**Kick-off: 3D printed prosthetic arm**

Our limb clinic fits people who have lost the left hand below the elbow. We need a myoelectric arm, with socket, wrist and powered hand, that we can build and repair ourselves. Plan on 50 a year, each fitted to its wearer's own limb scan.

**In use**
- Worn 14 hours a day, with 1,000 grips on one charge and a year between workshop services.
- Carries a 20 kg bag in the hooked fingers. It must not let go if the power fails.
- Presses with 13 N at each fingertip and 24 N at the thumb. The fingers close fully within 1 s.
- The thumb moves under power from beside the index finger to opposite the fingers.
- The wrist turns at least half a turn and bends at least 20° toward the palm and 10° back. It stays where it is set, against 5 N m in rotation.
- The hand comes off without tools, but never while it grips or carries.
- A fall on the fingers or a knock from the side must not break a finger or strip a drive.
- Sweat inside, rain and splashes outside. No immersion.

**Size and mass**
- Whole arm: 850 g.
- Hand: at most 190 mm from base to fingertip and 85 mm across the knuckles.

**What it must take**
- The first wearer's limb ends 124 mm behind the base of the hand.
- Our stock power kit: a two-cell pack, 67 × 40 × 22 mm, 7.2 V, 3,500 mAh, 2.5 A at most; a hub, 58 × 20 × 10 mm; a charging panel, 50 × 20 × 7 mm. Rate the hand at 7.4 V.
- Two stock muscle electrodes, 27 × 18 × 10 mm.

**Who makes it**
A small orthopaedic workshop with a precision machinist. Two technicians do all the assembly. Fifty arms a year will not justify hard tooling for rigid parts.

## Design

## What the loads ask of each joint

The bag gives each of four fingers 5 kg, about 50 N. A slim handle lies 19 mm from the knuckle: 50 N × 19 mm = 0.95 N m. A thick handle also loads the fingertips, so I take 1.8 N m per knuckle.

Pressing asks less. At its worst angle the little finger's pad moves 69 mm per radian of knuckle: 13 N × 69 mm = 0.90 N m. The thumb tip is 66.2 mm from its axle: 24 N × 66.2 mm = 1.59 N m.

So a finger must hold about twice what it must push with its pad. That decides the drive.

## Where six drives fit

| Choice | Taken | Rejected, and why |
|---|---|---|
| Finger motors | Side by side in the palm | In the fingers: the motor tube reaches 43.5 mm behind the axle, and the finger's first segment is 32 to 39 mm long. In the forearm: tendons would cross a wrist that turns and comes apart |
| Holding | Self-locking worm | Plain 20:1 gears: 1.8 N m ÷ (0.167 N m/A × 20) = 0.54 A per finger before friction. Four fingers burn 4 × 0.54² × 3 Ω = 3.5 W for as long as the bag hangs, and open if power fails |
| Middle joints | One steel link per finger | Four more motors have no room. A tendon pulls but cannot push the finger open |
| Wrist | Set by the other hand, latched | 100 mm lies between collar and limb. The pack takes 67 mm, and a 43.5 mm drive does not fit in line with it |

The knuckles stand 17.5 to 18.5 mm apart. Finger roots are 16.8 mm wide and the palm about 76 mm. The thumb has a single 67 mm segment, so its flexion motor lies inside it. Its rotation motor lies across the heel of the palm.

## One worm drive, used six times

A 10 mm gear motor turns a one-start worm, module 0.6, on a 20-tooth wheel. At 415 rpm and 7.4 V it gives 0.167 N m/A. With losses the joint gets 0.167 × 0.75 × 20 × 0.489 × 0.86 = 1.05 N m/A, counted above the idle current of 0.05 A.

| Joint | Mean current at full grip | Available | Needed |
|---|---|---|---|
| Three long fingers | 1.4 A | 1.42 N m | up to 0.94 N m on the pads, 1.26 N m at the very end |
| Little finger | 1.0 A | 1.00 N m | 0.90 N m on the pad, 1.16 N m at the very end |
| Thumb flexion | 1.64 A | 1.67 N m | 1.59 N m |

The thumb's rotation has a faster motor and gives 0.75 N m. The press of the thumb lies in the plane of that axis, so it does not load this drive.

The lead angle is 4.9°. The worm locks while flank friction stays above tan 4.9° × cos 25° = 0.078. I assume 0.08 for polished steel on greased bronze. That is a thin margin; drag in the gearhead and shaft seal adds to it.

A fall could break the teeth, so the wheel drives its axle through a spring-loaded face clutch. It starts to lift at 1.8 N m and clicks over at 3 N m. The next tooth is 15° on and holds again, so the finger never goes limp. At the click the worm takes 3 N m ÷ 6 mm = 500 N. A 3 × 8 mm thrust ball bearing, rated 590 N static, bears the thrust of gripping. Bronze bushes take the side load, and the front one also the thrust of opening.

## Fingers that bend together and give sideways

The link crosses from the front of the knuckle to the palm side of the outer segment. While the knuckle turns 84°, the middle joint folds by 92 to 98°.

Each finger's motor tube sits in a rubber sleeve in a rigid aluminium mount. Solid pads above and below carry the grip, and side windows let the finger splay. Index and little finger go 3° outward, the middle two 1° each way.

## A wrist that stays on

An aluminium fork turns in a steel cup that stays in the forearm. Two sprung hooks hold it. They sit inside their pivots, so a pull draws them further in. Their buttons lie flush in bosses, out of reach of a grasp, and each needs a fingernail.

A separate latch drops into one of 15 notches, 24° apart. At 5 N m its tooth takes about 5 N m ÷ 16.6 mm = 300 N. A sprung bar locks flexion at 25° toward the palm, 0° and 15° back.

## Materials and making at 50 a year

| Pieces | Material | Process | What it asks of the shape |
|---|---|---|---|
| Forearm, shells, finger segments | PA12 | Nylon powder print | Ways out for powder; bearing seats machined afterwards |
| Spine, knuckle mount, yoke, fork | Aluminium 7075-T6 | Milled, fork turned first; anodised | Faces reachable by a cutter, rounded inner corners |
| Drive housings | Aluminium 6061-T6 | Milled in three set-ups | All worm bores from one end |
| Worm, axle, clutch ring, nut, caps | Stainless 420 | Turned, milled, hardened | Ground journals on worm, axle and nut |
| Worm wheel | Phosphor bronze | Turned, hobbed, lapped | Throated teeth |
| Motor tube, cup | Stainless 303 | Turned; the cup's notches milled | Grooves and threads cut from the bar |
| Links, latches | Stainless 304 | Laser-cut; milled | Flat pieces with reamed holes |
| Tips, keypad | Silicone | Press mould | Split moulds, with a core for hollow pieces |
| Sleeves, palm pad | NBR | Press mould | The same |
| Grips, knuckle block | EPDM | Press mould | The same |

Only elastomers get moulds. The forearm changes with every scan, so it is printed shell and socket together.

## Power, leads and water

Pack and hub lie between limb and wrist, behind a hatch with two screws. Power and muscle signals cross the turning wrist through a bought six-band coaxial plug, rated 3 A. A comparator on the control board limits the draw from the pack to 2.3 A, so the fingers tighten in turn, two at a time. Two at 1.4 A take 2 × 1.4² × 3 Ω ÷ 7.4 V = 1.6 A.

Plug contacts bear 1 A, so motors that draw more get two contacts per pole. The thumb's flexion lead crosses both thumb axes in a loop, tied at the yoke.

O-rings seal the motor shafts and the wrist. The board is the lid of a gasketed room in the back shell, with gel over its sockets. Foam rings and filled ducts keep sweat from the electrodes out of the power room. A 2 mm hole drains the collar.

## Building and opening it

1. Stack each clutch and set its nut on the bench.
2. Build the drives, picking a shim that leaves the worm 0.03 to 0.08 mm of float.
3. Close the finger halves round link and housing, then fit caps, grips and tips.
4. Screw the mount to the spine, push in the fingers and clip them.
5. Fit thumb, board, wrist and shells, then the cover.
6. Lay the electrodes in the forearm, screw in the collar, fit the panel from outside, and load hub and pack through the hatch.

For service, the back plate unclips and the cover rolls back. Three screws then open the hand to the board, and two more release the board, which hides the motors' plugs and the clips. A motor is changed with its tube.

## Check against the brief

| Target | Verdict |
|---|---|
| 20 kg carried | Missed with a thick handle. A slim one asks 0.95 N m of each knuckle, but a thick one brings it to 1.8 N m, where the clutch starts to lift; an uneven share could click a finger. The clutch must click above the worst share of one finger, still to be measured; past 590 N × 6 mm = 3.5 N m the thrust bearing must grow too, the housings must widen with it, and falls hit harder |
| Holds without power | Missed: it needs friction above 0.078, and 0.08 is only assumed, with vibration still to be tested. Each finger drive must get a no-back brake between gear motor and worm, which holds whatever the friction. It lengthens the tubes, and the little finger's ends under 2 mm from the thumb's rotation drive, so the knuckles must move forward as far; whether the thumb still meets the fingertips must then be checked |
| 13 N per fingertip | Missed at the very end of the little finger: 1.0 N m ÷ 89 mm = 11 N. It needs 1.15 A there, and a contact bears 1 A, so its plug must get eight contacts. Two such sockets with their gel take 22 mm side by side, and the board has 21.3 mm between prong and edge: it must be laid out anew. Met by calculation on the pads, 20 mm beyond the middle joint, where the little finger has 10% in hand. The long fingers meet it at the very end too. At 1.2 A the middle one would give only 1.21 N m ÷ 97 mm = 12.5 N, so they get 1.4 A: 1.35 A × 1.05 N m/A = 1.42 N m, and 1.42 N m ÷ 97 mm = 14.6 N at worst. What the brakes' drag takes of it is still to be measured |
| 24 N at thumb | To be tested: 1.59 of 1.67 N m. The current stops at 1.64 A, where the gearhead gives 0.199 N m; at 1.67 A it would give 0.203 N m, past its 0.2 N m limit |
| Close within 1 s | Met unloaded: 84° at 124°/s = 0.7 s |
| Thumb movement | Met: 18° to 106° from the palm's plane |
| Wrist movement | Met: endless rotation, 25° and 15° |
| 5 N m in rotation | Met by calculation: about 135 MPa of contact on the latch's tooth, whose steel yields at about 205 MPa, and 45 N on each collar screw: 45 N ÷ (2.5 × 2.3 mm) = 8 MPa on nylon that bears about 45 MPa |
| Hand off without tools, never by accident | To be tested, with the buttons under the knit cover |
| Fall or side knock | To be tested |
| 14 h and 1,000 grips | Missed on an aged pack. Estimate: 14 h × 0.1 A + 1,000 × 3 s × 2.3 A = 3.3 Ah of 3.5, which an aged pack will not give. The idle draw must be halved, with the motors' sensors and drivers off between grips: 0.7 + 1.9 = 2.6 Ah. The sensors share the controller's 3.3 V supply, so the board needs a switch for them |
| A year between services | Missed with this bronze. Tooth contact pressure, estimated at 610 MPa or more, exceeds what bronze bears in continuous running; the wheel is a wearing part. It needs a harder bronze, picked by a bench run of 365,000 grips |
| Sweat, rain and splashes | To be tested |
| Hand 190 × 85 mm | Met: about 172 × 76 mm, which leaves 18 mm of length for the brakes and 9 mm of width for larger housings |
| Limb and stock kit | Met: the socket ends at the limb's 124 mm, and the 67 mm pack lies in the 100 mm before it. With the hub on it, it is 22 + 1.4 + 10 = 33.4 mm high, in a forearm about 60 mm high inside. Panel and electrodes have pockets cut to their sizes |
| 850 g | Missed: estimated at 947 g. Metal drives and mount are the price of the carrying load. Will the clinic accept this, plus the brakes and a longer palm, or rather carry less? |

The wrist coupling has its own inner sizes, so other makers' hands will not fit it.

The model that follows has these currents, but not yet the brakes with their longer palm, a stronger clutch, the new board or a harder bronze. Next:

1. Rework the finger drives and the palm, and hang the bag on the fingers, power off. This holds up the release.
2. Lay out the board anew, with the little finger's wider socket and the sensors' switch, and settle currents, idle draw and bronze on the first hand. They hold it up too: the bag hangs on those bronze teeth.
3. Get the clinic's answer on weight.

design.py (build123d, millimetres) builds the pieces and their assembly, and ends with product, the parts list, where each made piece names the folder of its shop programs. Its other words: bodies: what moves as one, the first standing still; joins: how the copies of a body hold; joints: a tree, each at 0 in the pose drawn; stops: copies that meet at the end of a range; loops: pins that close a linkage; couples: gears, screws, belts and cables; springs: their two ends; order: each copy with the way it comes from, and how far; show: about six seconds of the product at work; stands: false if it is held, hung or bolted down; mounted: what a wall, door or bench holds; slings: cloth or cord fast to two bodies; bends: pressed aside as the other moves; carries: the load of its use; yearly: how many are made in a year; spec: the ratings, loads, sizes and flows of such a product; drives: what moves each axis; tools: tool points with their payload; harnesses: wires and cables with their ends, holds and runs, cut to length. Part 1 of 4:

FILE: design.py
"""Left below-elbow myoelectric prosthesis: printed forearm and socket, power kit, two-axis wrist and a hand with six worm drives.

Arm frame: x from the base of the hand toward the fingers, y toward the thumb, z out of the palm.
Drive frame: origin on the axle, x away from the motor, y along the axle, the worm below.
Turned pieces stand about their own z axis; their outlines are lists of (diameter, z).
"""
import math
from bisect import bisect
from collections import namedtuple
from functools import cache
from itertools import accumulate

from build123d import *


ARM = Pos(0, 0, 38) * Rot(0, 0, -90)
ORIGIN, X, Y, Z = (0, 0, 0), Vector(1, 0, 0), Vector(0, 1, 0), Vector(0, 0, 1)
THROUGH = 100
LEAD_IN = 0.3

# ---- Worm drive, the same in all six powered joints
PLAY, PRESS, GAP = 0.03, 0.02, 0.05  # running fits, press fits and slip fits of machined pieces
MODULE, TEETH, PRESSURE_ANGLE, BACKLASH = 0.6, 20, 25, 0.06
THINNING = 0.15  # the hardened thread gives this much of its thickness to the bronze teeth
WORM_PITCH_D, HOB_PITCH_D = 7, 8  # the larger hob leaves room in the wheel's throat for the clutch's lift
LEAD = math.pi * MODULE
HELIX = math.degrees(math.atan(MODULE / WORM_PITCH_D))  # under 5 degrees: the worm holds the grip without power only while its flank friction stays above 0.078
CENTRES, HOB_CENTRES = ((MODULE * TEETH + d) / 2 for d in (WORM_PITCH_D, HOB_PITCH_D))
WORM_D, WORM_ROOT_D, WORM_HALF = WORM_PITCH_D + 2 * MODULE, WORM_PITCH_D - 2.5 * MODULE, 3
WORM_GAP = LEAD / 2 + THINNING - 2.5 * MODULE * math.tan(math.radians(PRESSURE_ANGLE))  # width of the thread's root
WORM_NECK_D, WORM_TAIL, WORM_SLOT, WORM_SLOT_DEPTH, WORM_FLOAT = 5.4, 10.9, 1.2, 1.2, 0.05
SHIM_D, SHIM_T = 6, 0.3  # DIN 988, drawn in the middle of its range
THRUST_BORE, THRUST_D, THRUST_W, THRUST_WASHER, THRUST_X = 3, 8, 3.5, 1, 4.1  # F3-8M, static rating 590 N, and its front face behind the axle
THRUST_BACK = THRUST_X + THRUST_W
WORM_BUSH_D, WORM_BUSH_L, NOSE_X, TAIL_X = 5.5, 2, 3.3, THRUST_BACK + 0.1  # inner faces of the worm's two bushes
WHEEL_D, WHEEL_W, THROAT_DEPTH = 13.5, 4.8, 0.35  # beside the throat the teeth run straight, and let the grease in
CLUTCH_D, CLUTCH_TEETH, CLUTCH_LIFT, CLUTCH_BACK, CLUTCH_HEX = 10, 24, 0.2, 4, 6.5  # face teeth with 45 degree flanks
CLUTCH_Z = (WHEEL_W - CLUTCH_LIFT) / 2  # their middle plane
DISCS, DISC_D, DISC_BORE, DISC_T, DISC_FITTED = 2, 12, 6.2, 0.6, 0.8  # 0.95 high when free: in series 315 N seated, 490 N lifted
HOUSING_W, HOUSING_R, HOUSING_BACK, HOUSING_SHOULDER, CROWN_BEVEL = 10.6, 9, 11.5, -2.2, 0.5
HUMP, HUMP_FRONT, HUMP_R, HUMP_ROUND = 14.8, 7.2, 4.5, 5
WHEEL_ROOM_D, REAM_RELIEF = 14, 0.5
TUBE_THREAD, TUBE_PITCH, TAP_DEPTH = 9, 0.5, 4.4
BUSH_INNER, BUSH_FLANGE_D, BUSH_OUTER = 4.2, 15.4, 5.7
AXLE_D, AXLE_HALF, AXLE_END_D, AXLE_FLATS, AXLE_TAP, JOURNAL_D = 6, 7.2, 5.3, 3.5, 3.4, 9.5
NUT_PITCH, NUT_HOLE_D, NUT_HOLE_R, NUT_HOLE_DEPTH = 0.5, 0.8, 3.9, 1
CHEEK_IN, CHEEK_OUT, CAP_IN = BUSH_OUTER + 0.3, 8.4, BUSH_OUTER + GAP
CAP_D, CAP_HEAD, CAP_RECESS_D, CAP_POCKET, CAP_CORNER = 10.6, 0.6, 11, 5.4, 0.8
LOBES, LOBE_D, LOBE_NOTCH_D = 6, 10, 3
CAP_HOLE_D, CAP_HOLE_R, CAP_HOLE_ANGLE, CAP_HOLE_DEPTH = 1.4, 3.7, 30, 0.4
MOTOR_D, MOTOR_FACE, MOTOR_L = 10, 12.5, 29
TUBE_D, TUBE_END, TUBE_PILOT, TUBE_RELIEF = 12, 43.5, 0.4, 1.1
SHAFT_D, GLAND_D, GLAND_L = 3, 4.7, 1.4  # O-ring 3 x 1 on the motor's shaft, squeezed 15%
SLEEVE_D, SLEEVE_BORE, SLEEVE_WINDOW, SLEEVE_NOSE, SLEEVE_FLANGE_T = 14, 11.8, 5.5, 3, 1.5
SLEEVE_FLANGE, FLANGE_POCKET = (16.6, 14.4, 6.2), (16.8, 15, 6.3)  # height, width, corner
RING_X, RING_T, RING_GROOVE_W, RING_GROOVE_D = {"long": 40, "short": 35, "thumb": 24}, 1, 1.1, 11.5  # DIN 471; each tube has all three grooves
CLIP_TURNS = (180, 180, 210, 210, 120)  # where the lugs of each clip have room
SEAL_T, SEAL_D, LEAD_HOLE = 2, 11.2, 2.6
WORM_FRICTION, BUSH_YIELD, GEARHEAD_YIELD = 0.08, 0.86, 0.75  # polished steel on bronze, running in grease; the bushes of worm and axle together
WORM_YIELD = math.tan(math.radians(HELIX)) / math.tan(math.radians(HELIX) + math.atan(WORM_FRICTION / math.cos(math.radians(PRESSURE_ANGLE))))
VOLTS, MOTOR_OHMS, IDLE_AMPS, STEADY_AMPS = 7.4, 3, 0.05, 0.5
MOTOR_RPM = (415, 415, 415, 415, 550, 415)  # of each drive's gear motor, unloaded
PEAK_AMPS = (1.4, 1.4, 1.4, 1, 1, 1.64)  # mean current in each winding at full grip
TOTAL_AMPS = 2.3  # a comparator on the board limits what they draw from the pack

# ---- Fingers
Finger = namedtuple("Finger", "knuckle fan roll inner outer sleeve angle")
INNER = {"long": 39, "medium": 37, "short": 32}  # knuckle to middle joint
OUTER = {"long": 31.5, "short": 29}  # middle joint to tip
FINGERS = {"index": Finger((102, 23, 6), 4, 0, "medium", "short", "long", 19),
           "middle": Finger((103, 4.5, 5.5), 0, 0, "long", "long", "long", 19),
           "ring": Finger((99.5, -13, 6), -3, 0, "medium", "short", "long", 37),
           "little": Finger((94, -30.9, 7.4), -9, 4, "short", "short", "short", 51)}
DRIVE_TILT = 11  # the motors rise into the middle of the palm
OPEN, FINGER_TRAVEL, OPEN_FOLD = 13, 84, 23  # knuckle angles count from the drive's x
SPLAY = {"index": (0, 3), "middle": (-1, 1), "ring": (-1, 1), "little": (-3, 0)}
ANCHOR_R, ANCHOR_ANGLE, LUG_R = 9.7, 15, 2  # link pin in the knuckle
CRANK_R, CRANK_ANGLE = 8, 18  # link pin in the outer segment
LINK_T, LINK_W, LINK_EYE_D, LINK_PIN_D, LINK_SLOT, LINK_BLEND = 2.5, 2.2, 3.7, 2, 2.8, 2
LINK_BORES = (LINK_PIN_D + PLAY, LINK_PIN_D - PRESS)  # a link turns on the knuckle's pin, and grips the pin that turns in the outer segment
SLOT_FLOOR, SLOT_ANGLES = 7.6, (15, 39)
ROOT_R, JOINT_R, TONGUE_W, WINDOW_W, WINDOW_L = 9, 5.2, 7.2, 7.7, 13.5
BARREL_D, BARREL_L, PIVOT_HOLE, JOINT_SCREW_Y, JOINT_RECESS_D = 4.5, 10, 4.6, 6, 6.2
GRIP_T, GRIP_FROM, GRIP_SHORT, GRIP_EDGE = 0.9, 10, 7, 1
TIP_FROM, TIP_SQUEEZE = 9.1, 0.15
KEEL_W, KEEL_TOP, KEEL_SHORT, BEAD, BEAD_FROM, KEEL_SLOT = 6, 3, 7, 0.75, 13, (16, 18.5)
TREADS, TREAD_PITCH, TREAD_LAST, TREAD_W, TREAD_DEPTH = 6, 1.9, 4.5, 0.6, 0.2

# ---- Thumb
THUMB_AXIS = (41.5, 18, 8)  # middle of the rotation axle
THUMB_TURN, THUMB_TURN_RANGE = 45, (18, 106)  # from the plane of the palm
THUMB_LIFT, THUMB_LIFT_RANGE = 36, (-8, 54)  # of its motor, from the arm's axis
YOKE_L, YOKE_THROAT, YOKE_R, YOKE_CORNER = 21.3, 9.5, 7, 1.6  # the throat reaches from either axle to the web
STOP_FACE, STOP_W, THUMB_SHOULDER = (4.5, 7.3), 8, 4.5  # where the housings' stops lie on the web, and the top of their backs
THUMB_AXLE = Vector(0.8, 0, 1.5)  # of the drive that bends the thumb, in the thumb's frame
CORE_Z = THUMB_AXLE.Z - CENTRES
CUFF_FROM, CUFF_TO = 19.5, 26.5
CORE_FROM, CORE_W, CORE_R, CORE_TAB, CORE_SCREW_Z = 8.3, 14, 5, 2.2, 2.5
CUSHION_X, CUSHION_TOP = (-7, 13), -1.5
# Rows of a sculpted body: x, y from, y to, z from, z to, fullness, height of the widest line
THUMB = ((CUFF_FROM, -10, 10, -17, 7, 2.5), (27, -9.5, 9.5, -16.8, 3.8, 2.7), (37, -9.5, 9.5, -17.5, 1.3, 2.7), (45, -9.5, 9.5, -16.6, 0.7, 2.7),
         (52, -9.1, 9.1, -14.8, -0.2, 2.4), (58, -8.2, 8.2, -14.7, -2.7, 2.3, -9.3), (67, -5.9, 5.9, -14.7, -6.3, 2.2, -11.8))
THUMB_END, THUMB_CREASE = (3.5, "nose"), ((44.5, 0, -3.6), 23)  # where the edge of its pad starts, and its slope
THUMB_TREADS, THUMB_PAD = 8, (6, 0, 3.5)  # foot of the first tread, from the start of that edge
THUMB_CORE = ((CORE_FROM, CORE_Z, CORE_W, CORE_W, CORE_R), (44.5, CORE_Z, CORE_W, CORE_W, CORE_R), (52, -7.7, 12, 10.4, 4), (61, -10, 8, 4, 1.5))  # x, z, width, height, corner
THUMB_NECK, THUMB_NECK_L = (52, -8.4, 8, 5.6, 2), 3  # square-sided groove in the core, which a ring in the tip clicks into
CUFF_BARB, CUFF_BARB_L, CUFF_BARB_W = 0.7, 3, 4

# ---- Palm
PALM = ((-6, -23, 23, -23, 23, 2, 0), (2, -23.1, 23.1, -23.1, 23.1, 2, 0), (12, -24.5, 23.5, -22, 23, 2.1, 0), (24, -27.3, 25, -19.5, 21.5, 2.3, 1),
        (39, -31.5, 28.5, -17.2, 19.5, 2.7, 3), (56, -35.7, 31.5, -15, 18, 3.1, 3), (72, -38.6, 33, -13, 17, 3.5, 3), (84, -39.4, 33.7, -11.7, 16, 3.9, 3),
        (95, -39, 33.3, -10.4, 15, 4, 3), (109, -37.5, 31.5, -8.6, 13, 4, 3))  # the face of the knit cover
KNIT, PLATE_T, SHELL_DEPTH, SHELL_GAP = 0.5, 1.2, 1.9, 0.25
SHELL_FROM, SHELL_SPLIT, PLATE_SPLIT = 20.2, 4, 1
THUMB_GATE = (66, 22)  # the thumb's opening runs out square, with no feather edge
FRONT_EDGE = ((77, -45), (82, -30), (86.5, -18), (89.5, -4), (91, 10), (91.3, 22), (90.3, 40))
HOOD_EDGE = ((88, -45), (93, -38), (97.5, -30), (101, -22), (104.8, -3), (105, 16), (103, 27), (97, 40))
PAD_EDGE = ((38, -45), (38, -25), (38.8, -12), (41.5, -6.4), (47, -3.7), (55, -2.4), (64.5, 1.3), (70.3, 7.3), (72.3, 16), (72, 25), (71, 40))
PLATE_EDGE = ((39, -45), (39, -20), (39, 0), (39.2, 11), (41, 18), (46, 22.5), (58, 26.5), (68, 30), (71, 34), (71, 40))
RIB_Y, RIB_FIRST, RIB_LAST = (-45, -25, -5, 15, 40), (24, 35, 45, 50, 51), (70, 79, 85, 87, 86.5)  # x of the first and last groove at each y
RIBS, RIB_W, RIB_DEPTH = 10, 1, 0.45
BLOCK_SPIGOT, SCALLOP_R, SCALLOP_HALF, SCALLOP_ROUND, POCKET_ROOF = 2.5, 9.4, 10.2, 4.5, 7.4
BULGE_D, BULGE_X, BULGE_FEET = (18, 22, 22, 14), -6, (-18.2, -18.6, -19.4, -20.2)  # where each knuckle's bulge leaves the back, in its drive's frame
BLOCK_SEAMS, SEAM_W = (-31, 26), 0.4
TOOL_SLOT = ((73.5, 77.5), (4.4, 5.4))  # x and z; for lifting the pad
KEYPAD_AT, KEYPAD_L, KEYPAD_W, KEYPAD_FLANGE, KEY_PITCH, KEY_D, KEY_FOOT = (54, -1), 43, 17, 1, 13, 7.5, -12.35
KEYS = [(KEYPAD_AT[0], KEYPAD_AT[1] + k * KEY_PITCH) for k in (-1, 0, 1)]
LIGHTS, LIGHT_D = [(KEYPAD_AT[0] + 3.7, KEYPAD_AT[1] + side * KEY_PITCH / 2) for side in (-1, 1)], 2
KEY_RING_D, KEY_BAR_L, KEY_RIDGE = 10.6, 7, 0.8  # ridges by which the keys are told apart by touch
KEY_HOLE, LIGHT_HOLE, BUNG_TIGHT, BUNG_END = 8.5, 2.5, 0.3, -13  # in the back shell
PLATE_CATCHES, CATCH_L, CATCH_Z = ((60, -36), (83, 33)), 6, (-2.5, -1)
HAND_SCREW_X = 23.8  # rear screws of both shells

# ---- Knit cover; heights count from the thumb's rotation axis toward the thumb
COVER_FROM, COVER_TO, GAITER_TO = -1.5, 44, 74.5
COVER_ANGLE, COVER_SEAM, GAITER_TOP = 75, -15, 43  # two formed panels, one seam under the tape
MOUND = ((-9, 18, 63, -18, 9, 2.4), (3, 15, 64.8, -18.5, 13, 2.4), (12, 15, 65.2, -16.5, 14, 2.3), (19, 20, 64.8, -14, 13, 2.3), (25, 28, 64.3, -10, 10, 2.2),
         (30, 42, 61.5, -4, 4, 2))  # height, x from, x to, across
THUMB_BASE = ((-19, -6, 6, -8, 4, 2.2), (-12, -11, 11, -13.5, 9, 2.4), (-4, -12.3, 12.3, -16, 11, 2.5), (8, -11.8, 11.8, -16.8, 10.5, 2.6),
              (17, -9.8, 9.8, -16.2, 7.2, 2.6), (22, -8.3, 8.3, -15.7, 2.5, 2.8), *((x, -7.6, 7.6, -15.6, -0.4, 3) for x in (26, 50)))
HOOP_ANGLE, HOOP_T = 25, 0.8
HOOP = tuple((r, 12, 68.8, -18.7, 14.5, 2.5) for r in (-16, 30))
BAND, BAND_W, BAND_T = ((51, 44), (41, 34), (34, 25.5), (30.5, 17), (31.5, 10), (35, 5), (38, 1)), 4.4, 0.9  # x and height along the thumb's tape
TAB_AT, TAB_TURN, TAB_W, TAB_T = (34.6, 5.6), 36, 5.6, 1.4  # square patch at its foot
TAPE_Z = (1.5, 7.5)

# ---- Frame of the hand
KEYWAY_GAP = 0.12  # of a milled width in its groove, before both are anodised
SPINE_HALF, SPINE_LOW, SPINE_HIGH, SPINE_END, CHANNEL_W = 8, -8.6, 13.6, 50.4, HOUSING_W + KEYWAY_GAP
LAND_L, LAND_COVE = 18, 3  # bevel on the spine that stops the thumb's yoke, and the radius in which it runs out
PRONG_Y, PRONG_W, PRONG_H, PRONG_ROOT, PRONG_BEVEL, CLIP_ROOM = -3.5, 5, 5, 52, 1.4, 8.5  # the bevels let the fingers' clips pass
PRONGS = (Vector(67.5, PRONG_Y, SPINE_LOW + PRONG_H / 2), Vector(61.8, PRONG_Y, 12.4))  # middles of their ends
MOUNT_FRONT, MOUNT_Y, MOUNT_KEY, MOUNT_LUG, MOUNT_HEAD_D = 81, (-38, 30.5), 0.8, 4, 6
MOUNT_X, UNDERCUT_X, UNDERCUT_Z = PRONGS[1].X - MOUNT_KEY, PRONGS[0].X - MOUNT_KEY, -5.5  # its rear overhangs the motors' sockets
MOUNT_STEP, REAR_STEP_Y, FRONT_STEP_Y = 3, PRONG_Y - (PRONG_W + KEYWAY_GAP) / 2, -20.6  # it steps back toward the little finger
MOUNT_WALL, MOUNT_FLANKS = 1.6, (10, 15.5, -12.6)  # round the outer bores; how far inward, up and down its flanks run from them
MOUNT_MOUTH_D, MOUNT_TAP_X = 15, 74.5
SHELL_SCREWS = ((HAND_SCREW_X, PRONG_Y), (MOUNT_TAP_X, -20), (MOUNT_TAP_X, 12.8))
SHELL_SCREW_Z = {1: (20.2, 16.1, 16.1), -1: (-11.7, -11.7, -11.7)}  # faces of their heads, palm and back
BOARD_Z, BOARD_T, BOARD_PAD = -9.2, 1, 4
BOARD_SCREWS = ((30.3, PRONG_Y), (48.5, PRONG_Y))
BOARD_PADS = (*BOARD_SCREWS, (65, PRONG_Y))
BOARD = ((27.5, -19.6), (42, -23), (57, -27.3), (66, -27.3), (68, -25.3), (68, 20.3), (66, 22.3), (57, 22.3), (42, 19), (26.4, 17.8), (26.4, 2), (27.5, 0))
DRY_ROOM = ((32.4, -20.6), (42, -22.5), (57, -22.5), (67.7, -18), (67.7, 13), (57, 18.2), (35.6, 18.2), (35.6, 1), (32.4, -1))  # round the board's parts
GASKET_W, GASKET_T, GASKET_Z = 1.5, 1.5, BOARD_Z - BOARD_T - 1
MOTOR_SOCKETS = (*((63, y, 270) for y in (16.4, 4.6, -11.6, -22.4)), (32.6, -11.7, 0), (32.4, 11.7, 180))  # x, y and turn on the board
WRIST_SOCKET = (32.2, 8, 90)
SH_TAILS, SH_BACK, SH_MOUTH, SH_PLUG, SH_HIGH, GEL = -2.8, -1.7, 2.6, 5.1, 2.95, 0.5  # JST SH socket and plug, from the middle of the footprint
M2, M2_CLEAR, M2_HEAD, M2_TAP, BOSS_D = 2, 2.3, 4.48, 5, 6.6
M3, M3_CLEAR, M3_TAP = 3, 3.2, 7.5

# ---- Wrist
FLEX_X, FLEX_LOCKS, FLEX_AXLE_D, FLEX_BUSH_D, FLEX_HUB_R = 16, (-15, 0, 25), 5, 6, 6.5
FORK_IN, FORK_OUT, FORK_R, FORK_FACE, FORK_BACK = 8.15, 11.15, 17.5, 2.8, -3.6
LOCK_R, LOCK_TRAVEL, LOCK_BAR_D, LOCK_SLOT, LOCK_D, LOCK_FLOOR, LOCK_FOOT, TOWER_TOP, TOWER_HALF = 14, 2.6, 2, 2.1, 5, 4.2, 11, 17.5, 4.5
NOTCH_OVERRUN = 0.5  # the bar bears on the notches' straight flanks, short of their round ends
TRACK_SHORT = 1.3  # degrees: the wider track ends in the flanks of the outer notches, so the bar drops in at the stops
BUTTON_L, BUTTON_W, BUTTON_Z, BUTTON_TOP, STEM_D, STEM_TOP = 12, 4, 20.4, 23.1, 2.2, 22.1
FLANGE_D, SPIGOT_D, SPIGOT_END = 45, 32, -16  # the coupling ends 16 below the base of the hand
COAX_D, COAX_X, COAX_PIN_D, COAX_PIN_END, COAX_RING_X = 12, (-13.6, -3.5), 7, -5, -15  # six-band coaxial connector, with an O-ring 10 x 1 at its foot
SEAT_D, SEAT_X, LIP_D, SEAT_GROOVE_D, SEAT_GROOVE_W = 37, -7, 36, 38, 1.3  # snap ring SB 37
FLANGE_GROOVE_D, FLANGE_GROOVE_W = 41.4, 1.3  # O-ring 41 x 1, squeezed 20%
COLLAR_D, COLLAR_END, COLLAR_FACE, NECK_D, RIM_D = 45, -24, -4, 43, 49.6  # 45 mm lamination collar
SEAL_RING_D, SEAL_RING_X, ORING_X, ORING_GROOVE_D = 48, (-7.9, 0), -6, 40.6
CARRIER_X, CARRIER_FLOOR, PLUG_D, PLUG_END = -18, SPIGOT_END - GAP, 14, -27
HOOK_GROOVE_D, HOOK_GROOVE = 35, (-9.5, -12.5)
NOTCHES, NOTCH_L, NOTCH_DEPTH = 15, 8.4, 2.5  # the hand locks every 24 degrees
LATCH_T, LATCH_SLOT, LATCH_PIN_D, LATCH_PIN_L, LATCH_SWING = 4, 4.1, 2, 10, 8
LATCH_LEG, LATCH_PIVOT, LATCH_WINDOW = (13.2, 15.8), (17.3, 10.5), 15.4  # out from the arm's axis; the pivot also along it
LATCH_BUTTON_X, LATCH_COVE, LATCH_CORNER, BOSS_TOP, BOSS_FILLET, LOCK_BOSS_IN = (3.4, 8), 0.7, 0.8, 13, 3.1, 9.2
Latch = namedtuple("Latch", "boss button window face end ramp")  # three radii, the two ends of its catch, and the catch's lead-in
LOCK_LATCH = Latch(20, 21.7, 11.35, COLLAR_FACE - 0.1, COLLAR_FACE - NOTCH_DEPTH + 0.2, (1, 1))
RELEASE_LATCH = Latch(21.4, 21.4, 10.4, HOOK_GROOVE[0] - 0.15, HOOK_GROOVE[1] - 0.5, (2.1, 2.7))
LOCK_TURN, RELEASE_TURNS = 270, (180, 0)  # the lock is at the back of the wrist, square to the two hooks
LATCHES = [(LOCK_LATCH, LOCK_TURN), *[(RELEASE_LATCH, turn) for turn in RELEASE_TURNS]]
LATCH_SPRING_X, LATCH_SPRING_BORE, LATCH_SPRING_FLOOR = 5.7, 2.6, 17.8
COLLAR_SCREW_X, COLLAR_SCREW_R, COLLAR_SCREW_D, COLLAR_SCREW_L = -15.3, 24.9, 2.5, 8
COLLAR_SCREWS = [54 + 72 * k for k in range(5)]
DRAIN_D, DRAIN_X, DRAIN_TURN = 2, CARRIER_X - 0.8, 306  # lets condensate out below the plugs of the hanging arm

# ---- Forearm
SHELL_END, FOREARM_WALL, ROOM_END = -9.5, 2.3, -150
FOREARM = ((-264, -3, 46, 3, 60, 2.4, 30), (-246, -10, 52, -6, 68, 2.5, 29), (-226, -11, 56, -16, 68, 2.5, 24), (-206, -17, 58, -26, 59, 2.4, 16),
           (-186, -29, 54, -34, 48, 2.2, 8), (-165, -37, 49, -38, 42, 2.1, 2), (-140, -39, 45, -38, 38, 2.1, 0), (-120, -36, 41, -37, 36, 2.1, 0),
           (-100, -32.5, 37, -35, 33, 2.1, 0), (-73, -29.5, 32.5, -32, 30, 2.1, 0), (-47, -27, 29, -28.5, 27.5, 2.1, 0), (-28, -25.5, 26.5, -26, 26, 2, 0),
           (SHELL_END, -25, 25, -25, 25, 2, 0))
SOCKET = ((-266, 3, 40, 9, 54, 2.4, 30), (-246, -5, 47, -1, 63, 2.5, 29), (-226, -6.5, 51.5, -11, 63, 2.5, 24), (-206, -12, 53.5, -21, 54, 2.4, 16),
          (-186, -21, 49, -29, 43, 2.2, 8), (-167, -22, 34.6, -29, 35, 2.3, 3), (-124, -22, 29.7, -25, 28, 2.3, 2))
SOCKET_END = (14, "dome")
BRIM_AXIS, BRIM_ROUND, ROLL_D, ROLL_PROUD = (20, 18), 1.5, 3.6, 0.8  # trim lines are (angle about this axis, x)
TRIM = ((52, -169), (94, -171), (120, -178), (131, -188), (128, -202), (119, -213), (114, -224), (118, -236), (140, -246), (185, -252), (235, -256), (268, -255),
        (297, -251), (320, -248), (345, -242), (10, -231), (20, -218), (14, -203), (6, -189), (6, -178), (22, -171.5))
ROLL = ((172, -247), (156, -245.8), (141, -243.4), (129, -239.6), (121.5, -234.5), (117.5, -224), (122, -214), (131, -203), (134, -195),
        (134, -187.5), (130, -180.5), (121, -175.5), (97, -169), (59, -166.5), (21, -169), (7, -173), (0, -180), (1, -188), (5, -196), (10, -204), (13.5, -212))
ELBOW_WINDOW = ((270, -184), (297, -191), (310, -205), (317, -219), (313, -230), (294, -236), (270, -237), (243, -238), (221, -232), (213, -215), (220, -196), (242, -186))
BRIDGE_PAD_AT, BRIDGE_PAD_SIZE, BRIDGE_PAD_TURN, BRIDGE_PAD_T = (-245.5, 15.5), (15, 27), -13, 1.5
PULL_WAY, PULL_D, PULL_WALL, PULL_BEND = ((-58, 24, 32), (-76, 13, 14), (-136, 10, 9)), 16.5, 1.3, 13  # pull-in tube to the socket
PANEL_AT, PANEL_ANGLE, PANEL_SLOPE = (-71.5, -23.9, 17.3), 144, 6
PANEL_L, PANEL_W, PANEL_T, FRAME_WALL, FRAME_RIM, FRAME_LIP, FRAME_DEPTH = 50, 20, 7, 1, 1.7, 1, 6
CELL_L, CELL_W, CELL_H, CELL_R, PACK_AT, PACK_TILT = 67, 20, 22, 9, (-85, 1, -14.2), -7
FOAM_T, FOAM_FITTED, PACK_FOAM, HUB_FOAM, PRINT_GAP = 2, 1.4, (56, 26), (50, 14), 0.3
HUB_L, HUB_W, HUB_H = 58, 20, 10
HUB_AT = (-2, -8.5, (CELL_H + HUB_H) / 2 + FOAM_FITTED)  # on the pack
HATCH_X, HATCH_L, HATCH_W, HATCH_R, HATCH_LEDGE, HATCH_NECK = 3.2, 78.5, 39, 4, 1.5, (41, 26)  # in the back of the forearm, under the pack
HATCH_SCREWS, HATCH_SCREW_D, INSERT_D, INSERT_L, INSERT_BOSS_D = ((-38.5, 0, -18), (45, 0, -18.3)), 2.5, 3.5, 4, 7.6  # faces of their heads
STRIP_W, STRIP_T, STRIP_FITTED, HATCH_FLARE = 2.5, 1.5, 1, 30  # the hatch's gasket, and the slope of its edge
CUP_L, CUP_Y, CUP_WALL = 5, 16.5, 2
ELECTRODE_L, ELECTRODE_W, ELECTRODE_T, ELECTRODE_R, ELECTRODE_FOAM_T = 27, 18, 10, 3, 3
WIPER_GAP, WIPER_SQUEEZE, WIPER_Z, POCKET_WALL = 2, 0.5, (1, 4), 1.6  # rebate for the seal round an electrode
DUCT_W, DUCT_Z, DUCT_FREE, DUCT_L = 8, (5.2, 10.2), 3, 7  # way of its plug, and how much of it is left for the wires to flex in
ELECTRODES = (((-152, -21.2, 2.2), -90), ((-152, 30.8, 2.7), 81))  # middle of the face, 0.8 proud of the wall, and the way its back points


# ---- Sculpted bodies
def cross_section(x, y0, y1, z0, z1, n, mid):
    """The outline across X at x: y0 to y1 wide at height mid, z0 to z1 high. n: 2 an ellipse, 3 full, 6 nearly square."""
    y, half, halves = (y0 + y1) / 2, (y1 - y0) / 2, []
    turns = [k * math.pi / 400 for k in range(401)]
    rise = [math.sin(t) ** (2 / n) if 0 < k < 400 else 0 for k, t in enumerate(turns)]
    for high in (z1 - mid, z0 - mid):
        fine = [Vector(x, y + half * math.copysign(abs(math.cos(t)) ** (2 / n), math.cos(t)), mid + high * r) for t, r in zip(turns, rise)]
        run = [0, *accumulate((b - a).length for a, b in zip(fine, fine[1:]))]
        spots = [(bisect(run, s := run[-1] * k / 12) - 1, s) for k in range(1, 12)]
        points = [fine[0], *(fine[i] + (fine[i + 1] - fine[i]) * ((s - run[i]) / (run[i + 1] - run[i])) for i, s in spots), fine[-1]]
        ways = [Z * math.copysign(run[-1] / 12, way * high) for way in (1, -1)]
        halves.append(Edge.make_spline(points, ways, parameters=list(range(13)), scale=False))
    return Wire(halves)


def rounded(row, depth, how):
    """Rows that close an end over depth: a "dome", a "nose" that runs on from a taper, or a barrel about "y"."""
    x, y0, y1, z0, z1, n, mid = row
    y, arc, out = (y0 + y1) / 2, 0.9 if how == "nose" else 1, []
    for f in (0.12, 0.2, 0.3, 0.4, 0.5, 0.6, 0.7, 0.8, 0.87, 0.93, 0.97, 0.99, 1):
        wide, along = 1 if how == "y" else f, (1 - math.sqrt(1 - (arc * f) ** 2)) / (1 - math.sqrt(1 - arc ** 2))
        out.append((x + depth * along, y + (y0 - y) * wide, y + (y1 - y) * wide, mid + (z0 - mid) * f, mid + (z1 - mid) * f, n, mid))
    return out


def even(rows, count):
    """Rows at even steps, on curves that pass through the given ones and never overshoot them."""
    steps = [math.hypot(b[0] - a[0], max(abs(v - u) for u, v in zip(a[1:5], b[1:5]))) for a, b in zip(rows, rows[1:])]
    rates = [[(v - u) / h for u, v in zip(a, b)] for a, b, h in zip(rows, rows[1:], steps)]
    slopes = [rates[0], *([2 * p * q / (p + q) if p * q > 0 else 0 for p, q in zip(a, b)] for a, b in zip(rates, rates[1:])), rates[-1]]
    out = []
    for i in range(count):
        s, k = i * sum(steps) / (count - 1), 0
        while k < len(steps) - 1 and s > steps[k]:
            s, k = s - steps[k], k + 1
        t, h = s / steps[k], steps[k]
        out.append([(1 + 2 * t) * (1 - t) ** 2 * a + t * (1 - t) ** 2 * h * p + t * t * (3 - 2 * t) * b + t * t * (t - 1) * h * q
                    for a, b, p, q in zip(rows[k], rows[k + 1], slopes[k], slopes[k + 1])])
    return out


@cache
def body(rows, depth=0, start=None, end=None, sections=22):
    """A smooth solid along X through rows, its face sunk by depth (raised, if negative). start, end: (length, how) rounds that end."""
    rows = [(*r[:6], r[6] if len(r) > 6 else (r[3] + r[4]) / 2) for r in rows]
    near = [(rows[max(k - 1, 0)], rows[min(k + 1, len(rows) - 1)]) for k in range(len(rows))]
    rows = [(r[0], *(r[i] + depth * math.hypot(1, (b[i] - a[i]) / (b[0] - a[0])) * (1 if i % 2 else -1) for i in range(1, 5)), *r[5:]) for r, (a, b) in zip(rows, near)]
    for way, how in ((1, start), (-1, end)):
        first, *rest = rows[::way]
        first = (first[0] + way * depth, *first[1:])
        rows = ((rounded(first, way * (how[0] - depth), how[1]) if how else [first]) + rest)[::way]
    return Solid.make_loft([cross_section(*r) for r in even(rows, sections)])


# ---- Outlines and places
def polar(radius, angle):
    return Vector(radius * math.cos(math.radians(angle)), radius * math.sin(math.radians(angle)))


def round_arm(angle):
    """The way out from the arm's axis, from the thumb side toward the palm side."""
    return Y.rotate(Axis.X, angle)


def stand(at, z, x=None):
    """The place of a piece whose own z axis points along z."""
    return Location(Plane(origin=at, x_dir=x, z_dir=z))


def belt(*circles):
    """The face inside a belt laid anticlockwise round circles (x, y, radius)."""
    runs = []
    for (x0, y0, r0), (x1, y1, r1) in zip(circles, circles[1:] + circles[:1]):
        out = math.degrees(math.atan2(y1 - y0, x1 - x0) - math.acos((r0 - r1) / math.hypot(x1 - x0, y1 - y0)))
        runs.append((Vector(x0, y0) + polar(r0, out), Vector(x1, y1) + polar(r1, out)))
    rim = []
    for (a, b), (c, _) in zip(runs, runs[1:] + runs[:1]):
        rim += [Edge.make_line(a, b)] + ([Edge.make_tangent_arc(b, b - a, c)] if (c - b).length > 1e-6 else [])
    return Face(Wire(rim))


def facing_up(wire):
    face = Face(wire)
    return face if face.normal_at().Z > 0 else -face


def cornered(*points):
    """A polygon through (x, y) or, with that corner rounded, (x, y, radius)."""
    face = facing_up(Wire.make_polygon([tuple(p)[:2] for p in points]))
    for x, y, radius in (p for p in map(tuple, points) if len(p) == 3 and p[2]):
        face = face.fillet_2d(radius, [face.vertices().sort_by_distance((x, y))[0]])
    return face


def between(near, far, shift=0):
    """The face between two curves across the hand; shift moves the first one along x."""
    a, b = Edge.make_spline([Vector(x + shift, y) for x, y in near]), Edge.make_spline([Vector(p) for p in far])
    return facing_up(Wire([a, Edge.make_line(a @ 1, b @ 1), b, Edge.make_line(b @ 0, a @ 0)]))


def prism(face, start, stop, plane=Plane.XY):
    return Solid.extrude(plane.offset(start) * face, plane.z_dir * (stop - start))


def block(x=(-THROUGH, 2 * THROUGH), y=(-THROUGH, THROUGH), z=(-THROUGH, THROUGH)):
    return Solid.make_box(x[1] - x[0], y[1] - y[0], z[1] - z[0], Plane((x[0], y[0], z[0])))


def rod(d, at, along, length):
    return Solid.make_cylinder(d / 2, length, Plane(origin=at, z_dir=along))


def countersink(head, at, out):
    """The room for a 90 degree head whose face lies at that point, and the way to it."""
    return [Solid.make_cone(head / 2, 0.5, head / 2 - 0.5, Plane(origin=at, z_dir=-out)), rod(head, at, out, 9)]


def lead_in(d, at, out):
    """The chamfer at the mouth of a bore."""
    return Solid.make_cone(d / 2 + LEAD_IN, d / 2 - LEAD_IN, 2 * LEAD_IN, Plane(origin=at, z_dir=-out))


def turned(outline):
    with BuildPart() as piece:
        with BuildSketch(Plane.XZ):
            add(cornered(*[(d / 2, z) for d, z in outline]))
        revolve(axis=Axis.Z)
    return piece.part


def ring(bore, d, z0, z1):
    return turned([(bore, z0), (d, z0), (d, z1), (bore, z1)])


ANCHOR, CRANK = polar(ANCHOR_R, ANCHOR_ANGLE), polar(CRANK_R, CRANK_ANGLE)


def link_length(size):
    return round((polar(INNER[size], OPEN) + polar(CRANK_R, OPEN + OPEN_FOLD + CRANK_ANGLE) - ANCHOR).length, 1)


def finger_places(finger):
    """Places of a finger's drive, inner segment, outer segment and link, which form a crossed four-bar."""
    drive = Pos(finger.knuckle) * Rot(Z=finger.fan) * Rot(Y=DRIVE_TILT) * Rot(X=-finger.roll)
    joint = polar(INNER[finger.inner], finger.angle)
    span = joint - ANCHOR
    corner = math.acos((span.length ** 2 + CRANK_R ** 2 - link_length(finger.inner) ** 2) / (2 * span.length * CRANK_R))
    crank = math.degrees(math.atan2(span.Y, span.X) + math.pi - corner)
    link = span + polar(CRANK_R, crank)
    return (drive, drive * Rot(Y=-finger.angle), drive * Pos(joint.X, 0, joint.Y) * Rot(Y=CRANK_ANGLE - crank),
            drive * Pos(ANCHOR.X, 0, ANCHOR.Y) * Rot(Y=-math.degrees(math.atan2(link.Y, link.X))))


KNUCKLES, INNERS, OUTERS, LINKS = zip(*map(finger_places, FINGERS.values()))
TURN_DRIVE = stand(THUMB_AXIS, Z, Y)
YOKE = TURN_DRIVE * Rot(Y=-THUMB_TURN)
LIFT_DRIVE = YOKE * stand((YOKE_L, 0, 0), -X, Y) * Rot(Y=-THUMB_LIFT)
THUMB_PLACE = LIFT_DRIVE * Rot(Z=180) * Pos(-THUMB_AXLE)
DRIVES = (*KNUCKLES, TURN_DRIVE, LIFT_DRIVE)
ANGLES = (*(finger.angle for finger in FINGERS.values()), THUMB_TURN, 90 - THUMB_LIFT)
ACROSS, ALONG = stand((0, 0, 0), Y, X), stand((0, 0, -CENTRES), X, Z)  # of pieces on a drive's axle, and on its worm's axis
WRIST = stand((0, 0, 0), X, Y)
COVER, BAND_PLACE = (stand((0, *THUMB_AXIS[1:]), round_arm(angle), X) for angle in (COVER_ANGLE, THUMB_TURN))
PANEL = stand(PANEL_AT, round_arm(PANEL_ANGLE), X) * Rot(Y=PANEL_SLOPE)
PACK = Pos(PACK_AT) * Rot(Y=PACK_TILT)
HUB = PACK * Pos(HUB_AT)
ELECTRODE_PLACES = [stand(at, polar(1, way), polar(1, way - math.copysign(90, way))) for at, way in ELECTRODES]


def mound_place(angle):
    return stand((0, *THUMB_AXIS[1:]), round_arm(angle - 90), round_arm(angle))


# ---- Worm drive
def stop_face(angle, side):
    """Two corners of the face on which the yoke's web lands when the yoke stands at that angle."""
    corners = [polar(YOKE_THROAT, angle) + polar(reach, angle + 90 * side) for reach in STOP_FACE[::side]]
    return [(p.X, p.Y, 0) for p in corners]


ROUND_TOP = (0, 0, HOUSING_R)
HOUSING_TOPS = {"knuckle": [(ANCHOR.X, ANCHOR.Y, LUG_R), ROUND_TOP, (-HOUSING_BACK, HOUSING_SHOULDER, 0)],
                "plain": [ROUND_TOP, (-HOUSING_BACK, THUMB_SHOULDER, 0)],
                "base": [*stop_face(THUMB_TURN_RANGE[0], -1), ROUND_TOP, (-HOUSING_BACK, THUMB_SHOULDER, 0)],
                "thumb": [*stop_face(90 - THUMB_LIFT_RANGE[1], -1), ROUND_TOP, *stop_face(90 - THUMB_LIFT_RANGE[0], 1), (-HOUSING_BACK, THUMB_SHOULDER, 0)]}


def housing_outline(kind):
    return belt((-HOUSING_BACK, -HUMP, 0), (HUMP_FRONT - HUMP_R, HUMP_R - HUMP, HUMP_R), *HOUSING_TOPS[kind])


def crown(more=0):
    """The top of a knuckle: a line from beyond its lug, an arc about the axle, and a line to beyond its shoulder."""
    top = housing_outline("knuckle").edges().sort_by(Axis.Y)[-1]
    a, b = ((top @ end) * (1 + more / HOUSING_R) for end in (0, 1))
    return [a - (top % 0) * 10, a, b, b + (top % 1) * 10]


def link_slot_floor(floor=SLOT_FLOOR, reach=12):
    """Two flats in front of the wheel, between which the link swings."""
    low, high = SLOT_ANGLES
    ridge = polar(floor / math.cos(math.radians(high - low) / 2), (low + high) / 2)
    return [ridge + polar(reach, low - 90), ridge, ridge + polar(reach, high + 90)]


WORM_ROOM_D, NOSE_END = TUBE_THREAD - TUBE_PITCH, NOSE_X + WORM_BUSH_L
WORM_BORES = {"thread": (TUBE_THREAD, TAP_DEPTH), "worm": (WORM_ROOM_D, HOUSING_BACK + NOSE_X + 0.1), "nose": (WORM_BUSH_D, HOUSING_BACK + NOSE_END),
              "relief": (WORM_BUSH_D - 0.5, HOUSING_BACK + NOSE_END + REAM_RELIEF)}  # diameter, depth from the back


def housing(kind):
    back, knuckle = Vector(-HOUSING_BACK, 0, -CENTRES), kind == "knuckle"
    with BuildPart() as piece:
        with BuildSketch(Plane.XZ):
            add(housing_outline(kind if knuckle else "plain"))
        extrude(amount=HOUSING_W / 2, both=True)
        if not knuckle:
            with BuildSketch(Plane.XZ):  # the stops are narrower, to clear the corners of the yoke
                add(housing_outline(kind))
            extrude(amount=STOP_W / 2, both=True)
        with BuildSketch(Plane.YZ):
            with Locations((0, -HUMP)):
                RectangleRounded(HOUSING_W, 3 * HUMP, HUMP_ROUND, align=(Align.CENTER, Align.MIN))
        extrude(amount=THROUGH, both=True, mode=Mode.INTERSECT)
        with BuildSketch(Plane.XZ):
            Circle(WHEEL_ROOM_D / 2)
            if knuckle:
                with Locations(ANCHOR):
                    Circle((LINK_PIN_D - PRESS) / 2)
        extrude(amount=HOUSING_W, both=True, mode=Mode.SUBTRACT)
        add([lead_in(WHEEL_ROOM_D, out * HOUSING_W / 2, out) for out in (Y, -Y)], mode=Mode.SUBTRACT)
        for d, depth in WORM_BORES.values():
            add(rod(d, back, X, depth), mode=Mode.SUBTRACT)
        if knuckle:
            with BuildSketch(Plane.XZ):
                add(cornered(*link_slot_floor(), (2 * HUMP, HUMP), (2 * HUMP, -HUMP)))
            extrude(amount=LINK_SLOT / 2, both=True, mode=Mode.SUBTRACT)
            start, a, b, stop = crown()
            for side in (1, -1):
                edge = Plane.XZ.offset(side * HOUSING_W / 2) * Wire([Edge.make_line(start, a), Edge.make_tangent_arc(a, a - start, b), Edge.make_line(b, stop)])
                with BuildSketch(Plane(origin=edge @ 0, x_dir=Y, z_dir=edge % 0)):
                    RegularPolygon(CROWN_BEVEL, 4)
                sweep(path=edge, mode=Mode.SUBTRACT)
    return piece.part


def make_knuckle_housing():
    return housing("knuckle")


def make_thumb_base_housing():
    """Of the drive that turns the thumb. Its square back is keyed in the spine."""
    return housing("base")


CORE_TAP = ((-HOUSING_BACK, 0, CORE_SCREW_Z), X, 3.5)


def make_thumb_housing():
    """Of the drive that bends the thumb. A stop meets the yoke's web at each end of the range."""
    with BuildPart() as piece:
        add(housing("thumb"))
        add(rod(M2, *CORE_TAP), mode=Mode.SUBTRACT)
    return piece.part


WORM_JOURNAL, WORM_FRONT, WORM_BACK = THRUST_BORE - 0.01, NOSE_X - WORM_FLOAT, SHIM_T - THRUST_X
WORM = [(0, NOSE_END), (WORM_JOURNAL - 0.3, NOSE_END), (WORM_JOURNAL, NOSE_END - 0.15), (WORM_JOURNAL, WORM_FRONT), (WORM_NECK_D, WORM_FRONT), (WORM_NECK_D, WORM_HALF),
        (WORM_D - 1, WORM_HALF), (WORM_D, WORM_HALF - 0.5), (WORM_D, -WORM_HALF), (WORM_NECK_D, -WORM_HALF), (WORM_NECK_D, WORM_BACK),
        (WORM_JOURNAL, WORM_BACK), (WORM_JOURNAL, 0.15 - WORM_TAIL), (WORM_JOURNAL - 0.3, -WORM_TAIL), (0, -WORM_TAIL)]


def make_worm():
    """One start, right hand, polished. The grip pushes it back on the thrust bearing."""
    root, top = WORM_ROOT_D / 2, WORM_D / 2 + 0.1
    mouth = WORM_GAP / 2 + (top - root) * math.tan(math.radians(PRESSURE_ANGLE))
    with BuildPart() as groove:
        with BuildLine():
            Helix(LEAD, LEAD, WORM_PITCH_D / 2)
        with BuildSketch(Plane.XZ):
            Polygon((root, -WORM_GAP / 2), (top, -mouth), (top, mouth), (root, WORM_GAP / 2), align=None)
        sweep(is_frenet=True)
    with BuildPart() as piece:
        add(turned(WORM))
        for turn in range(-3, 3):
            add(Pos(Z=turn * LEAD) * groove.part, mode=Mode.SUBTRACT)
        with Locations((0, 0, -WORM_TAIL)):
            Box(WORM_D, WORM_SLOT, 2 * WORM_SLOT_DEPTH, mode=Mode.SUBTRACT)
    return piece.part


def make_worm_shim():
    """The worm's end float is gauged with the tube screwed home, and shims of 0.1 to 0.5 are picked that leave 0.03 to 0.08 of it."""
    return ring(THRUST_BORE + PLAY, SHIM_D, -THRUST_X, WORM_BACK)


WORM_BUSH = [(WORM_JOURNAL + PLAY, 0), (WORM_BUSH_D + PRESS, 0), (WORM_BUSH_D + PRESS, WORM_BUSH_L - 0.15), (WORM_BUSH_D - 0.2, WORM_BUSH_L), (WORM_JOURNAL + PLAY, WORM_BUSH_L)]


def make_worm_bush():
    """One at each end of the worm. The face of the front one takes the thrust of opening."""
    return turned(WORM_BUSH)


def throat_rise(z):
    """How far the hob's pitch line stands off the wheel's, at z from the wheel's middle."""
    return min(HOB_PITCH_D / 2 - math.sqrt((HOB_PITCH_D / 2) ** 2 - z ** 2), THROAT_DEPTH)


def throat_half(rise):
    return math.sqrt(rise * (HOB_PITCH_D - rise))


def tooth_gap(z):
    """The room between two teeth at z: involutes, shifted by the throat and turned by the helix."""
    pitch, pressure, rise = MODULE * TEETH / 2, math.radians(PRESSURE_ANGLE), throat_rise(z)
    base, root, top = pitch * math.cos(pressure), pitch - 1.25 * MODULE + rise, WHEEL_D / 2 + 0.1

    def half_gap(r):
        unwound = [math.tan(a) - a for a in (pressure, math.acos(min(base / r, 1)))]
        depth, roll = (1.25 * MODULE, 0) if r == root else (rise, unwound[1] - unwound[0])
        return math.degrees((LEAD / 2 - THINNING + BACKLASH - 2 * depth * math.tan(pressure)) / (2 * pitch) + roll)

    turn = math.degrees(z * math.tan(math.radians(HELIX)) / pitch) + 180 / TEETH
    up, down = ([polar(r, turn + side * half_gap(r)) + Z * z for r in (root + (top - root) * k / 4 for k in range(5))] for side in (-1, 1))
    return Face(Wire([Edge.make_spline(up), Edge.make_line(up[-1], down[-1]), Edge.make_spline(down[::-1]), Edge.make_line(down[0], up[0])]))

def clutch_roots(side):
    """Root lines of the clutch's face teeth, which aim at the middle of the axle. side: 1 on the wheel, -1 on the ring."""
    reach, step = CLUTCH_D / 2 + 0.1, 360 / CLUTCH_TEETH
    sink = reach * math.tan(math.radians(step / 4))
    return [[(polar(reach, step * (k + side / 4)) - Z * side * sink) * part + Z * CLUTCH_Z for part in (0.45, 1)] for k in range(CLUTCH_TEETH)]


def clutch_grooves(side):
    """Each runs out in a half cone."""
    roots, high = clutch_roots(side), 0.6
    with BuildPart() as groove:
        extrude(cornered((0, 0), (high, high), (-high, high)), (roots[0][1] - roots[0][0]).length, -Z)
        revolve(cornered((0, 0), (0, high), (-high, high)), Axis.Y, 180)
    return [stand(b, b - a, (Z * side).cross(b - a)) * groove.part for a, b in roots]


THROAT_R, WHEEL_FACE, RING_FACE = HOB_PITCH_D / 2 - MODULE, WHEEL_W / 2, CLUTCH_Z - CLUTCH_LIFT / 2


def make_worm_wheel():
    """Throated, so that its teeth wrap the worm and bed in on it over their width. It turns on the axle, and drives it through the clutch ring."""
    half = throat_half(THROAT_DEPTH)
    with BuildPart() as gap:
        loft([tooth_gap(k * half / 2) for k in range(-2, 3)])
        for side in (1, -1):
            loft([tooth_gap(side * z) for z in (half, WHEEL_FACE)])
    with BuildPart() as piece:
        add(ring(AXLE_D, WHEEL_D, -WHEEL_FACE, WHEEL_FACE))
        Torus(HOB_CENTRES, THROAT_R, mode=Mode.SUBTRACT)
        with PolarLocations(0, TEETH):
            add(gap.part, mode=Mode.SUBTRACT)
        add(clutch_grooves(1), mode=Mode.SUBTRACT)
    return piece.part


def make_clutch_ring():
    """The wheel starts to ride up its teeth at 1.8 N m, and at 3 N m clicks on to the next ones, where it holds as before."""
    with BuildPart() as piece:
        with BuildSketch(Plane.XY.offset(RING_FACE)):
            Circle(CLUTCH_D / 2)
            RegularPolygon(CLUTCH_HEX / 2, 6, major_radius=False, mode=Mode.SUBTRACT)
        extrude(amount=CLUTCH_BACK - RING_FACE)
        add(clutch_grooves(-1), mode=Mode.SUBTRACT)
    return piece.part


NUT_BACK, NUT_FACE = 0.2 - BUSH_OUTER, -WHEEL_FACE - DISCS * DISC_FITTED
NUT_THREAD = (-BUSH_OUTER, NUT_FACE + 0.6)  # on the axle


def make_clutch_nut():
    """Is screwed up until the clutch clicks at 3 N m on the bench, and set with thread locker. Its outside is the axle's second journal."""
    with BuildPart() as piece:
        add(ring(AXLE_D, JOURNAL_D - PLAY, NUT_BACK, NUT_FACE))
        add([rod(NUT_HOLE_D, (0, side * NUT_HOLE_R, NUT_BACK), Z, NUT_HOLE_DEPTH) for side in (1, -1)], mode=Mode.SUBTRACT)
    return piece.part


AXLE = [(0, -AXLE_HALF), (AXLE_END_D - 0.4, -AXLE_HALF), (AXLE_END_D, 0.2 - AXLE_HALF), (AXLE_END_D, -BUSH_OUTER), (AXLE_D, 0.2 - BUSH_OUTER),
        (AXLE_D, NUT_THREAD[1]), (AXLE_D - PLAY, NUT_THREAD[1]),
        (AXLE_D - PLAY, WHEEL_FACE + 0.1), (CLUTCH_HEX + 0.8, WHEEL_FACE + 0.1), (CLUTCH_HEX + 0.8, CLUTCH_BACK), (JOURNAL_D - PLAY, CLUTCH_BACK),
        (JOURNAL_D - PLAY, BUSH_OUTER - 0.15), (JOURNAL_D - PLAY - 0.3, BUSH_OUTER), (AXLE_END_D, BUSH_OUTER), (AXLE_END_D, AXLE_HALF - 0.2), (AXLE_END_D - 0.4, AXLE_HALF), (0, AXLE_HALF)]


def axle_hexagon():
    return cornered(*[polar((CLUTCH_HEX - GAP) / math.sqrt(3), 60 * k) for k in range(6)])


def make_axle():
    with BuildPart() as piece:
        add(turned(AXLE))
        with BuildSketch(Plane.XY.offset(CLUTCH_BACK)):
            Circle(JOURNAL_D)
            add(axle_hexagon(), mode=Mode.SUBTRACT)
        extrude(amount=-CLUTCH_BACK, mode=Mode.SUBTRACT)
        for end in (Plane.XY, -Plane.XY):
            with BuildSketch(end.offset(BUSH_OUTER)):
                Rectangle(2 * AXLE_D, 2 * AXLE_D)
                Rectangle(2 * AXLE_D, AXLE_FLATS - PLAY, mode=Mode.SUBTRACT)
            extrude(amount=AXLE_HALF, mode=Mode.SUBTRACT)
            add(rod(M2, end.z_dir * AXLE_HALF, -end.z_dir, AXLE_TAP), mode=Mode.SUBTRACT)
            add(lead_in(M2, end.z_dir * AXLE_HALF, end.z_dir), mode=Mode.SUBTRACT)  # clears the screw's head, which so seats in the cap
    return piece.part


AXLE_BUSH = [(JOURNAL_D, -BUSH_INNER), (WHEEL_ROOM_D - 0.2, -BUSH_INNER), (WHEEL_ROOM_D + PRESS, -BUSH_INNER - 0.1), (WHEEL_ROOM_D + PRESS, -HOUSING_W / 2),
             (BUSH_FLANGE_D, -HOUSING_W / 2), (BUSH_FLANGE_D, -BUSH_OUTER), (JOURNAL_D, -BUSH_OUTER)]


def make_axle_bush():
    """Plain bearing, thrust washer and lid of the greased wheel room."""
    return turned(AXLE_BUSH)


def lobes(more=0):
    """The six-lobed outline by which a cap drives its cheek."""
    with BuildSketch() as outline:
        Circle(LOBE_D / 2 + more)
        with PolarLocations(LOBE_D / 2, LOBES):
            Circle(LOBE_NOTCH_D / 2 - more, mode=Mode.SUBTRACT)
        fillet(outline.vertices(), CAP_CORNER + more)
    return outline.face()


def cap_pocket():
    with BuildSketch() as outline:
        RectangleRounded(CAP_POCKET, AXLE_FLATS, CAP_CORNER)
    return outline.face()


CAP_HOLES = [polar(CAP_HOLE_R, CAP_HOLE_ANGLE + turn) - Z * CHEEK_OUT for turn in (0, 180)]


def make_axle_cap():
    """Its pocket takes the torque from the axle's flats, and its lobes give it to the cheek. A pin spanner holds it by the two holes."""
    with BuildPart() as piece:
        with BuildSketch(Plane.XY.offset(-CHEEK_OUT)):
            Circle(CAP_D / 2)
        extrude(amount=CAP_HEAD)
        extrude(Pos(Z=-CHEEK_OUT) * lobes(), CHEEK_OUT - CAP_IN, Z)
        extrude(Pos(Z=-AXLE_HALF) * cap_pocket(), AXLE_HALF, Z, mode=Mode.SUBTRACT)
        with Locations(stand((0, 0, -CHEEK_OUT), -Z)):
            CounterSinkHole(M2_CLEAR / 2, M2_HEAD / 2, counter_sink_angle=90)
        add([rod(CAP_HOLE_D, at, Z, CAP_HOLE_DEPTH) for at in CAP_HOLES], mode=Mode.SUBTRACT)
    return piece.part


TUBE_NECK_D, GLAND_FLOOR, TAIL_END = TUBE_THREAD - 0.7, GLAND_L - MOTOR_FACE, -TAIL_X - WORM_BUSH_L
TUBE_NOSE = [(WORM_ROOM_D - 0.15, -THRUST_BACK), (WORM_ROOM_D - 0.15, -THRUST_BACK - TUBE_PILOT), (TUBE_THREAD, -THRUST_BACK - TUBE_PILOT - LEAD_IN)]
TUBE_GROOVES = [(-x, -x - RING_GROOVE_W) for x in sorted(RING_X.values())]
TUBE_TAIL = [(TUBE_D, LEAD_IN - TUBE_END), (TUBE_D - 2 * LEAD_IN, -TUBE_END)]
MOTOR_TUBE = [*TUBE_NOSE, (TUBE_THREAD, TUBE_RELIEF - HOUSING_BACK), (TUBE_NECK_D, TUBE_RELIEF - HOUSING_BACK), (TUBE_NECK_D, -HOUSING_BACK), (TUBE_D, -HOUSING_BACK),
              *[corner for a, b in TUBE_GROOVES for corner in ((TUBE_D, a), (RING_GROOVE_D, a), (RING_GROOVE_D, b), (TUBE_D, b))], *TUBE_TAIL,
              (MOTOR_D + GAP, -TUBE_END), (MOTOR_D + GAP, -MOTOR_FACE), (GLAND_D, -MOTOR_FACE), (GLAND_D, GLAND_FLOOR), (SHAFT_D + 0.2, GLAND_FLOOR),
              (SHAFT_D + 0.2, TAIL_END - REAM_RELIEF), (WORM_BUSH_D - 0.5, TAIL_END - REAM_RELIEF), (WORM_BUSH_D - 0.5, TAIL_END), (WORM_BUSH_D, TAIL_END), (WORM_BUSH_D, -THRUST_BACK)]


def make_motor_tube():
    """Seals the motor in. It screws into the housing with thread locker, and its nose backs the thrust bearing."""
    return turned(MOTOR_TUBE)


def make_lead_seal():
    """The tube squeezes it 13%, which shuts it on the lead; sealant fills the gaps between the wires"""
    return ring(LEAD_HOLE, SEAL_D, 0, SEAL_T)


def sleeve_bore(size, start=0):
    """The hollow of a sleeve, with a lead-in for the tube."""
    length = RING_X[size] - HOUSING_BACK
    return turned([(0, start), (SLEEVE_BORE, start), (SLEEVE_BORE, length - 1), (TUBE_D + 0.1, length), (0, length)])


def sleeve(size):
    """Rubber seat of a finger. A pad above and one below bear the grip over 18 of bore, with under 3 MPa at the hook load; a window at each side lets the finger splay."""
    length, d = RING_X[size] - HOUSING_BACK, SLEEVE_D - GAP
    with BuildPart() as piece:
        with BuildSketch():
            RectangleRounded(*SLEEVE_FLANGE)
        extrude(amount=SLEEVE_FLANGE_T)
        add(turned([(0, 0), (d, 0), (d, length - 1), (d - 0.2, length), (0, length)]))
        add(sleeve_bore(size), mode=Mode.SUBTRACT)
        add(block((-SLEEVE_WINDOW / 2, SLEEVE_WINDOW / 2), z=(SLEEVE_FLANGE_T, length - SLEEVE_NOSE)), mode=Mode.SUBTRACT)
    return piece.part


def make_sleeve():
    return sleeve("long")


def make_short_sleeve():
    return sleeve("short")


def make_gearmotor():
    """Planetary head, coreless motor and encoder, with winding and shaft to order"""
    outline = [(0, -MOTOR_FACE - 3.1), (SHAFT_D + GAP, -MOTOR_FACE - 3.1), (SHAFT_D + GAP, -MOTOR_FACE), (MOTOR_D, -MOTOR_FACE)]
    for seam in (-MOTOR_FACE - 11.5, -MOTOR_FACE - 26.5):
        outline += [(MOTOR_D, seam + 0.2), (MOTOR_D - 0.4, seam), (MOTOR_D, seam - 0.2)]
    return turned(outline + [(MOTOR_D, -MOTOR_FACE - MOTOR_L), (0, -MOTOR_FACE - MOTOR_L)])
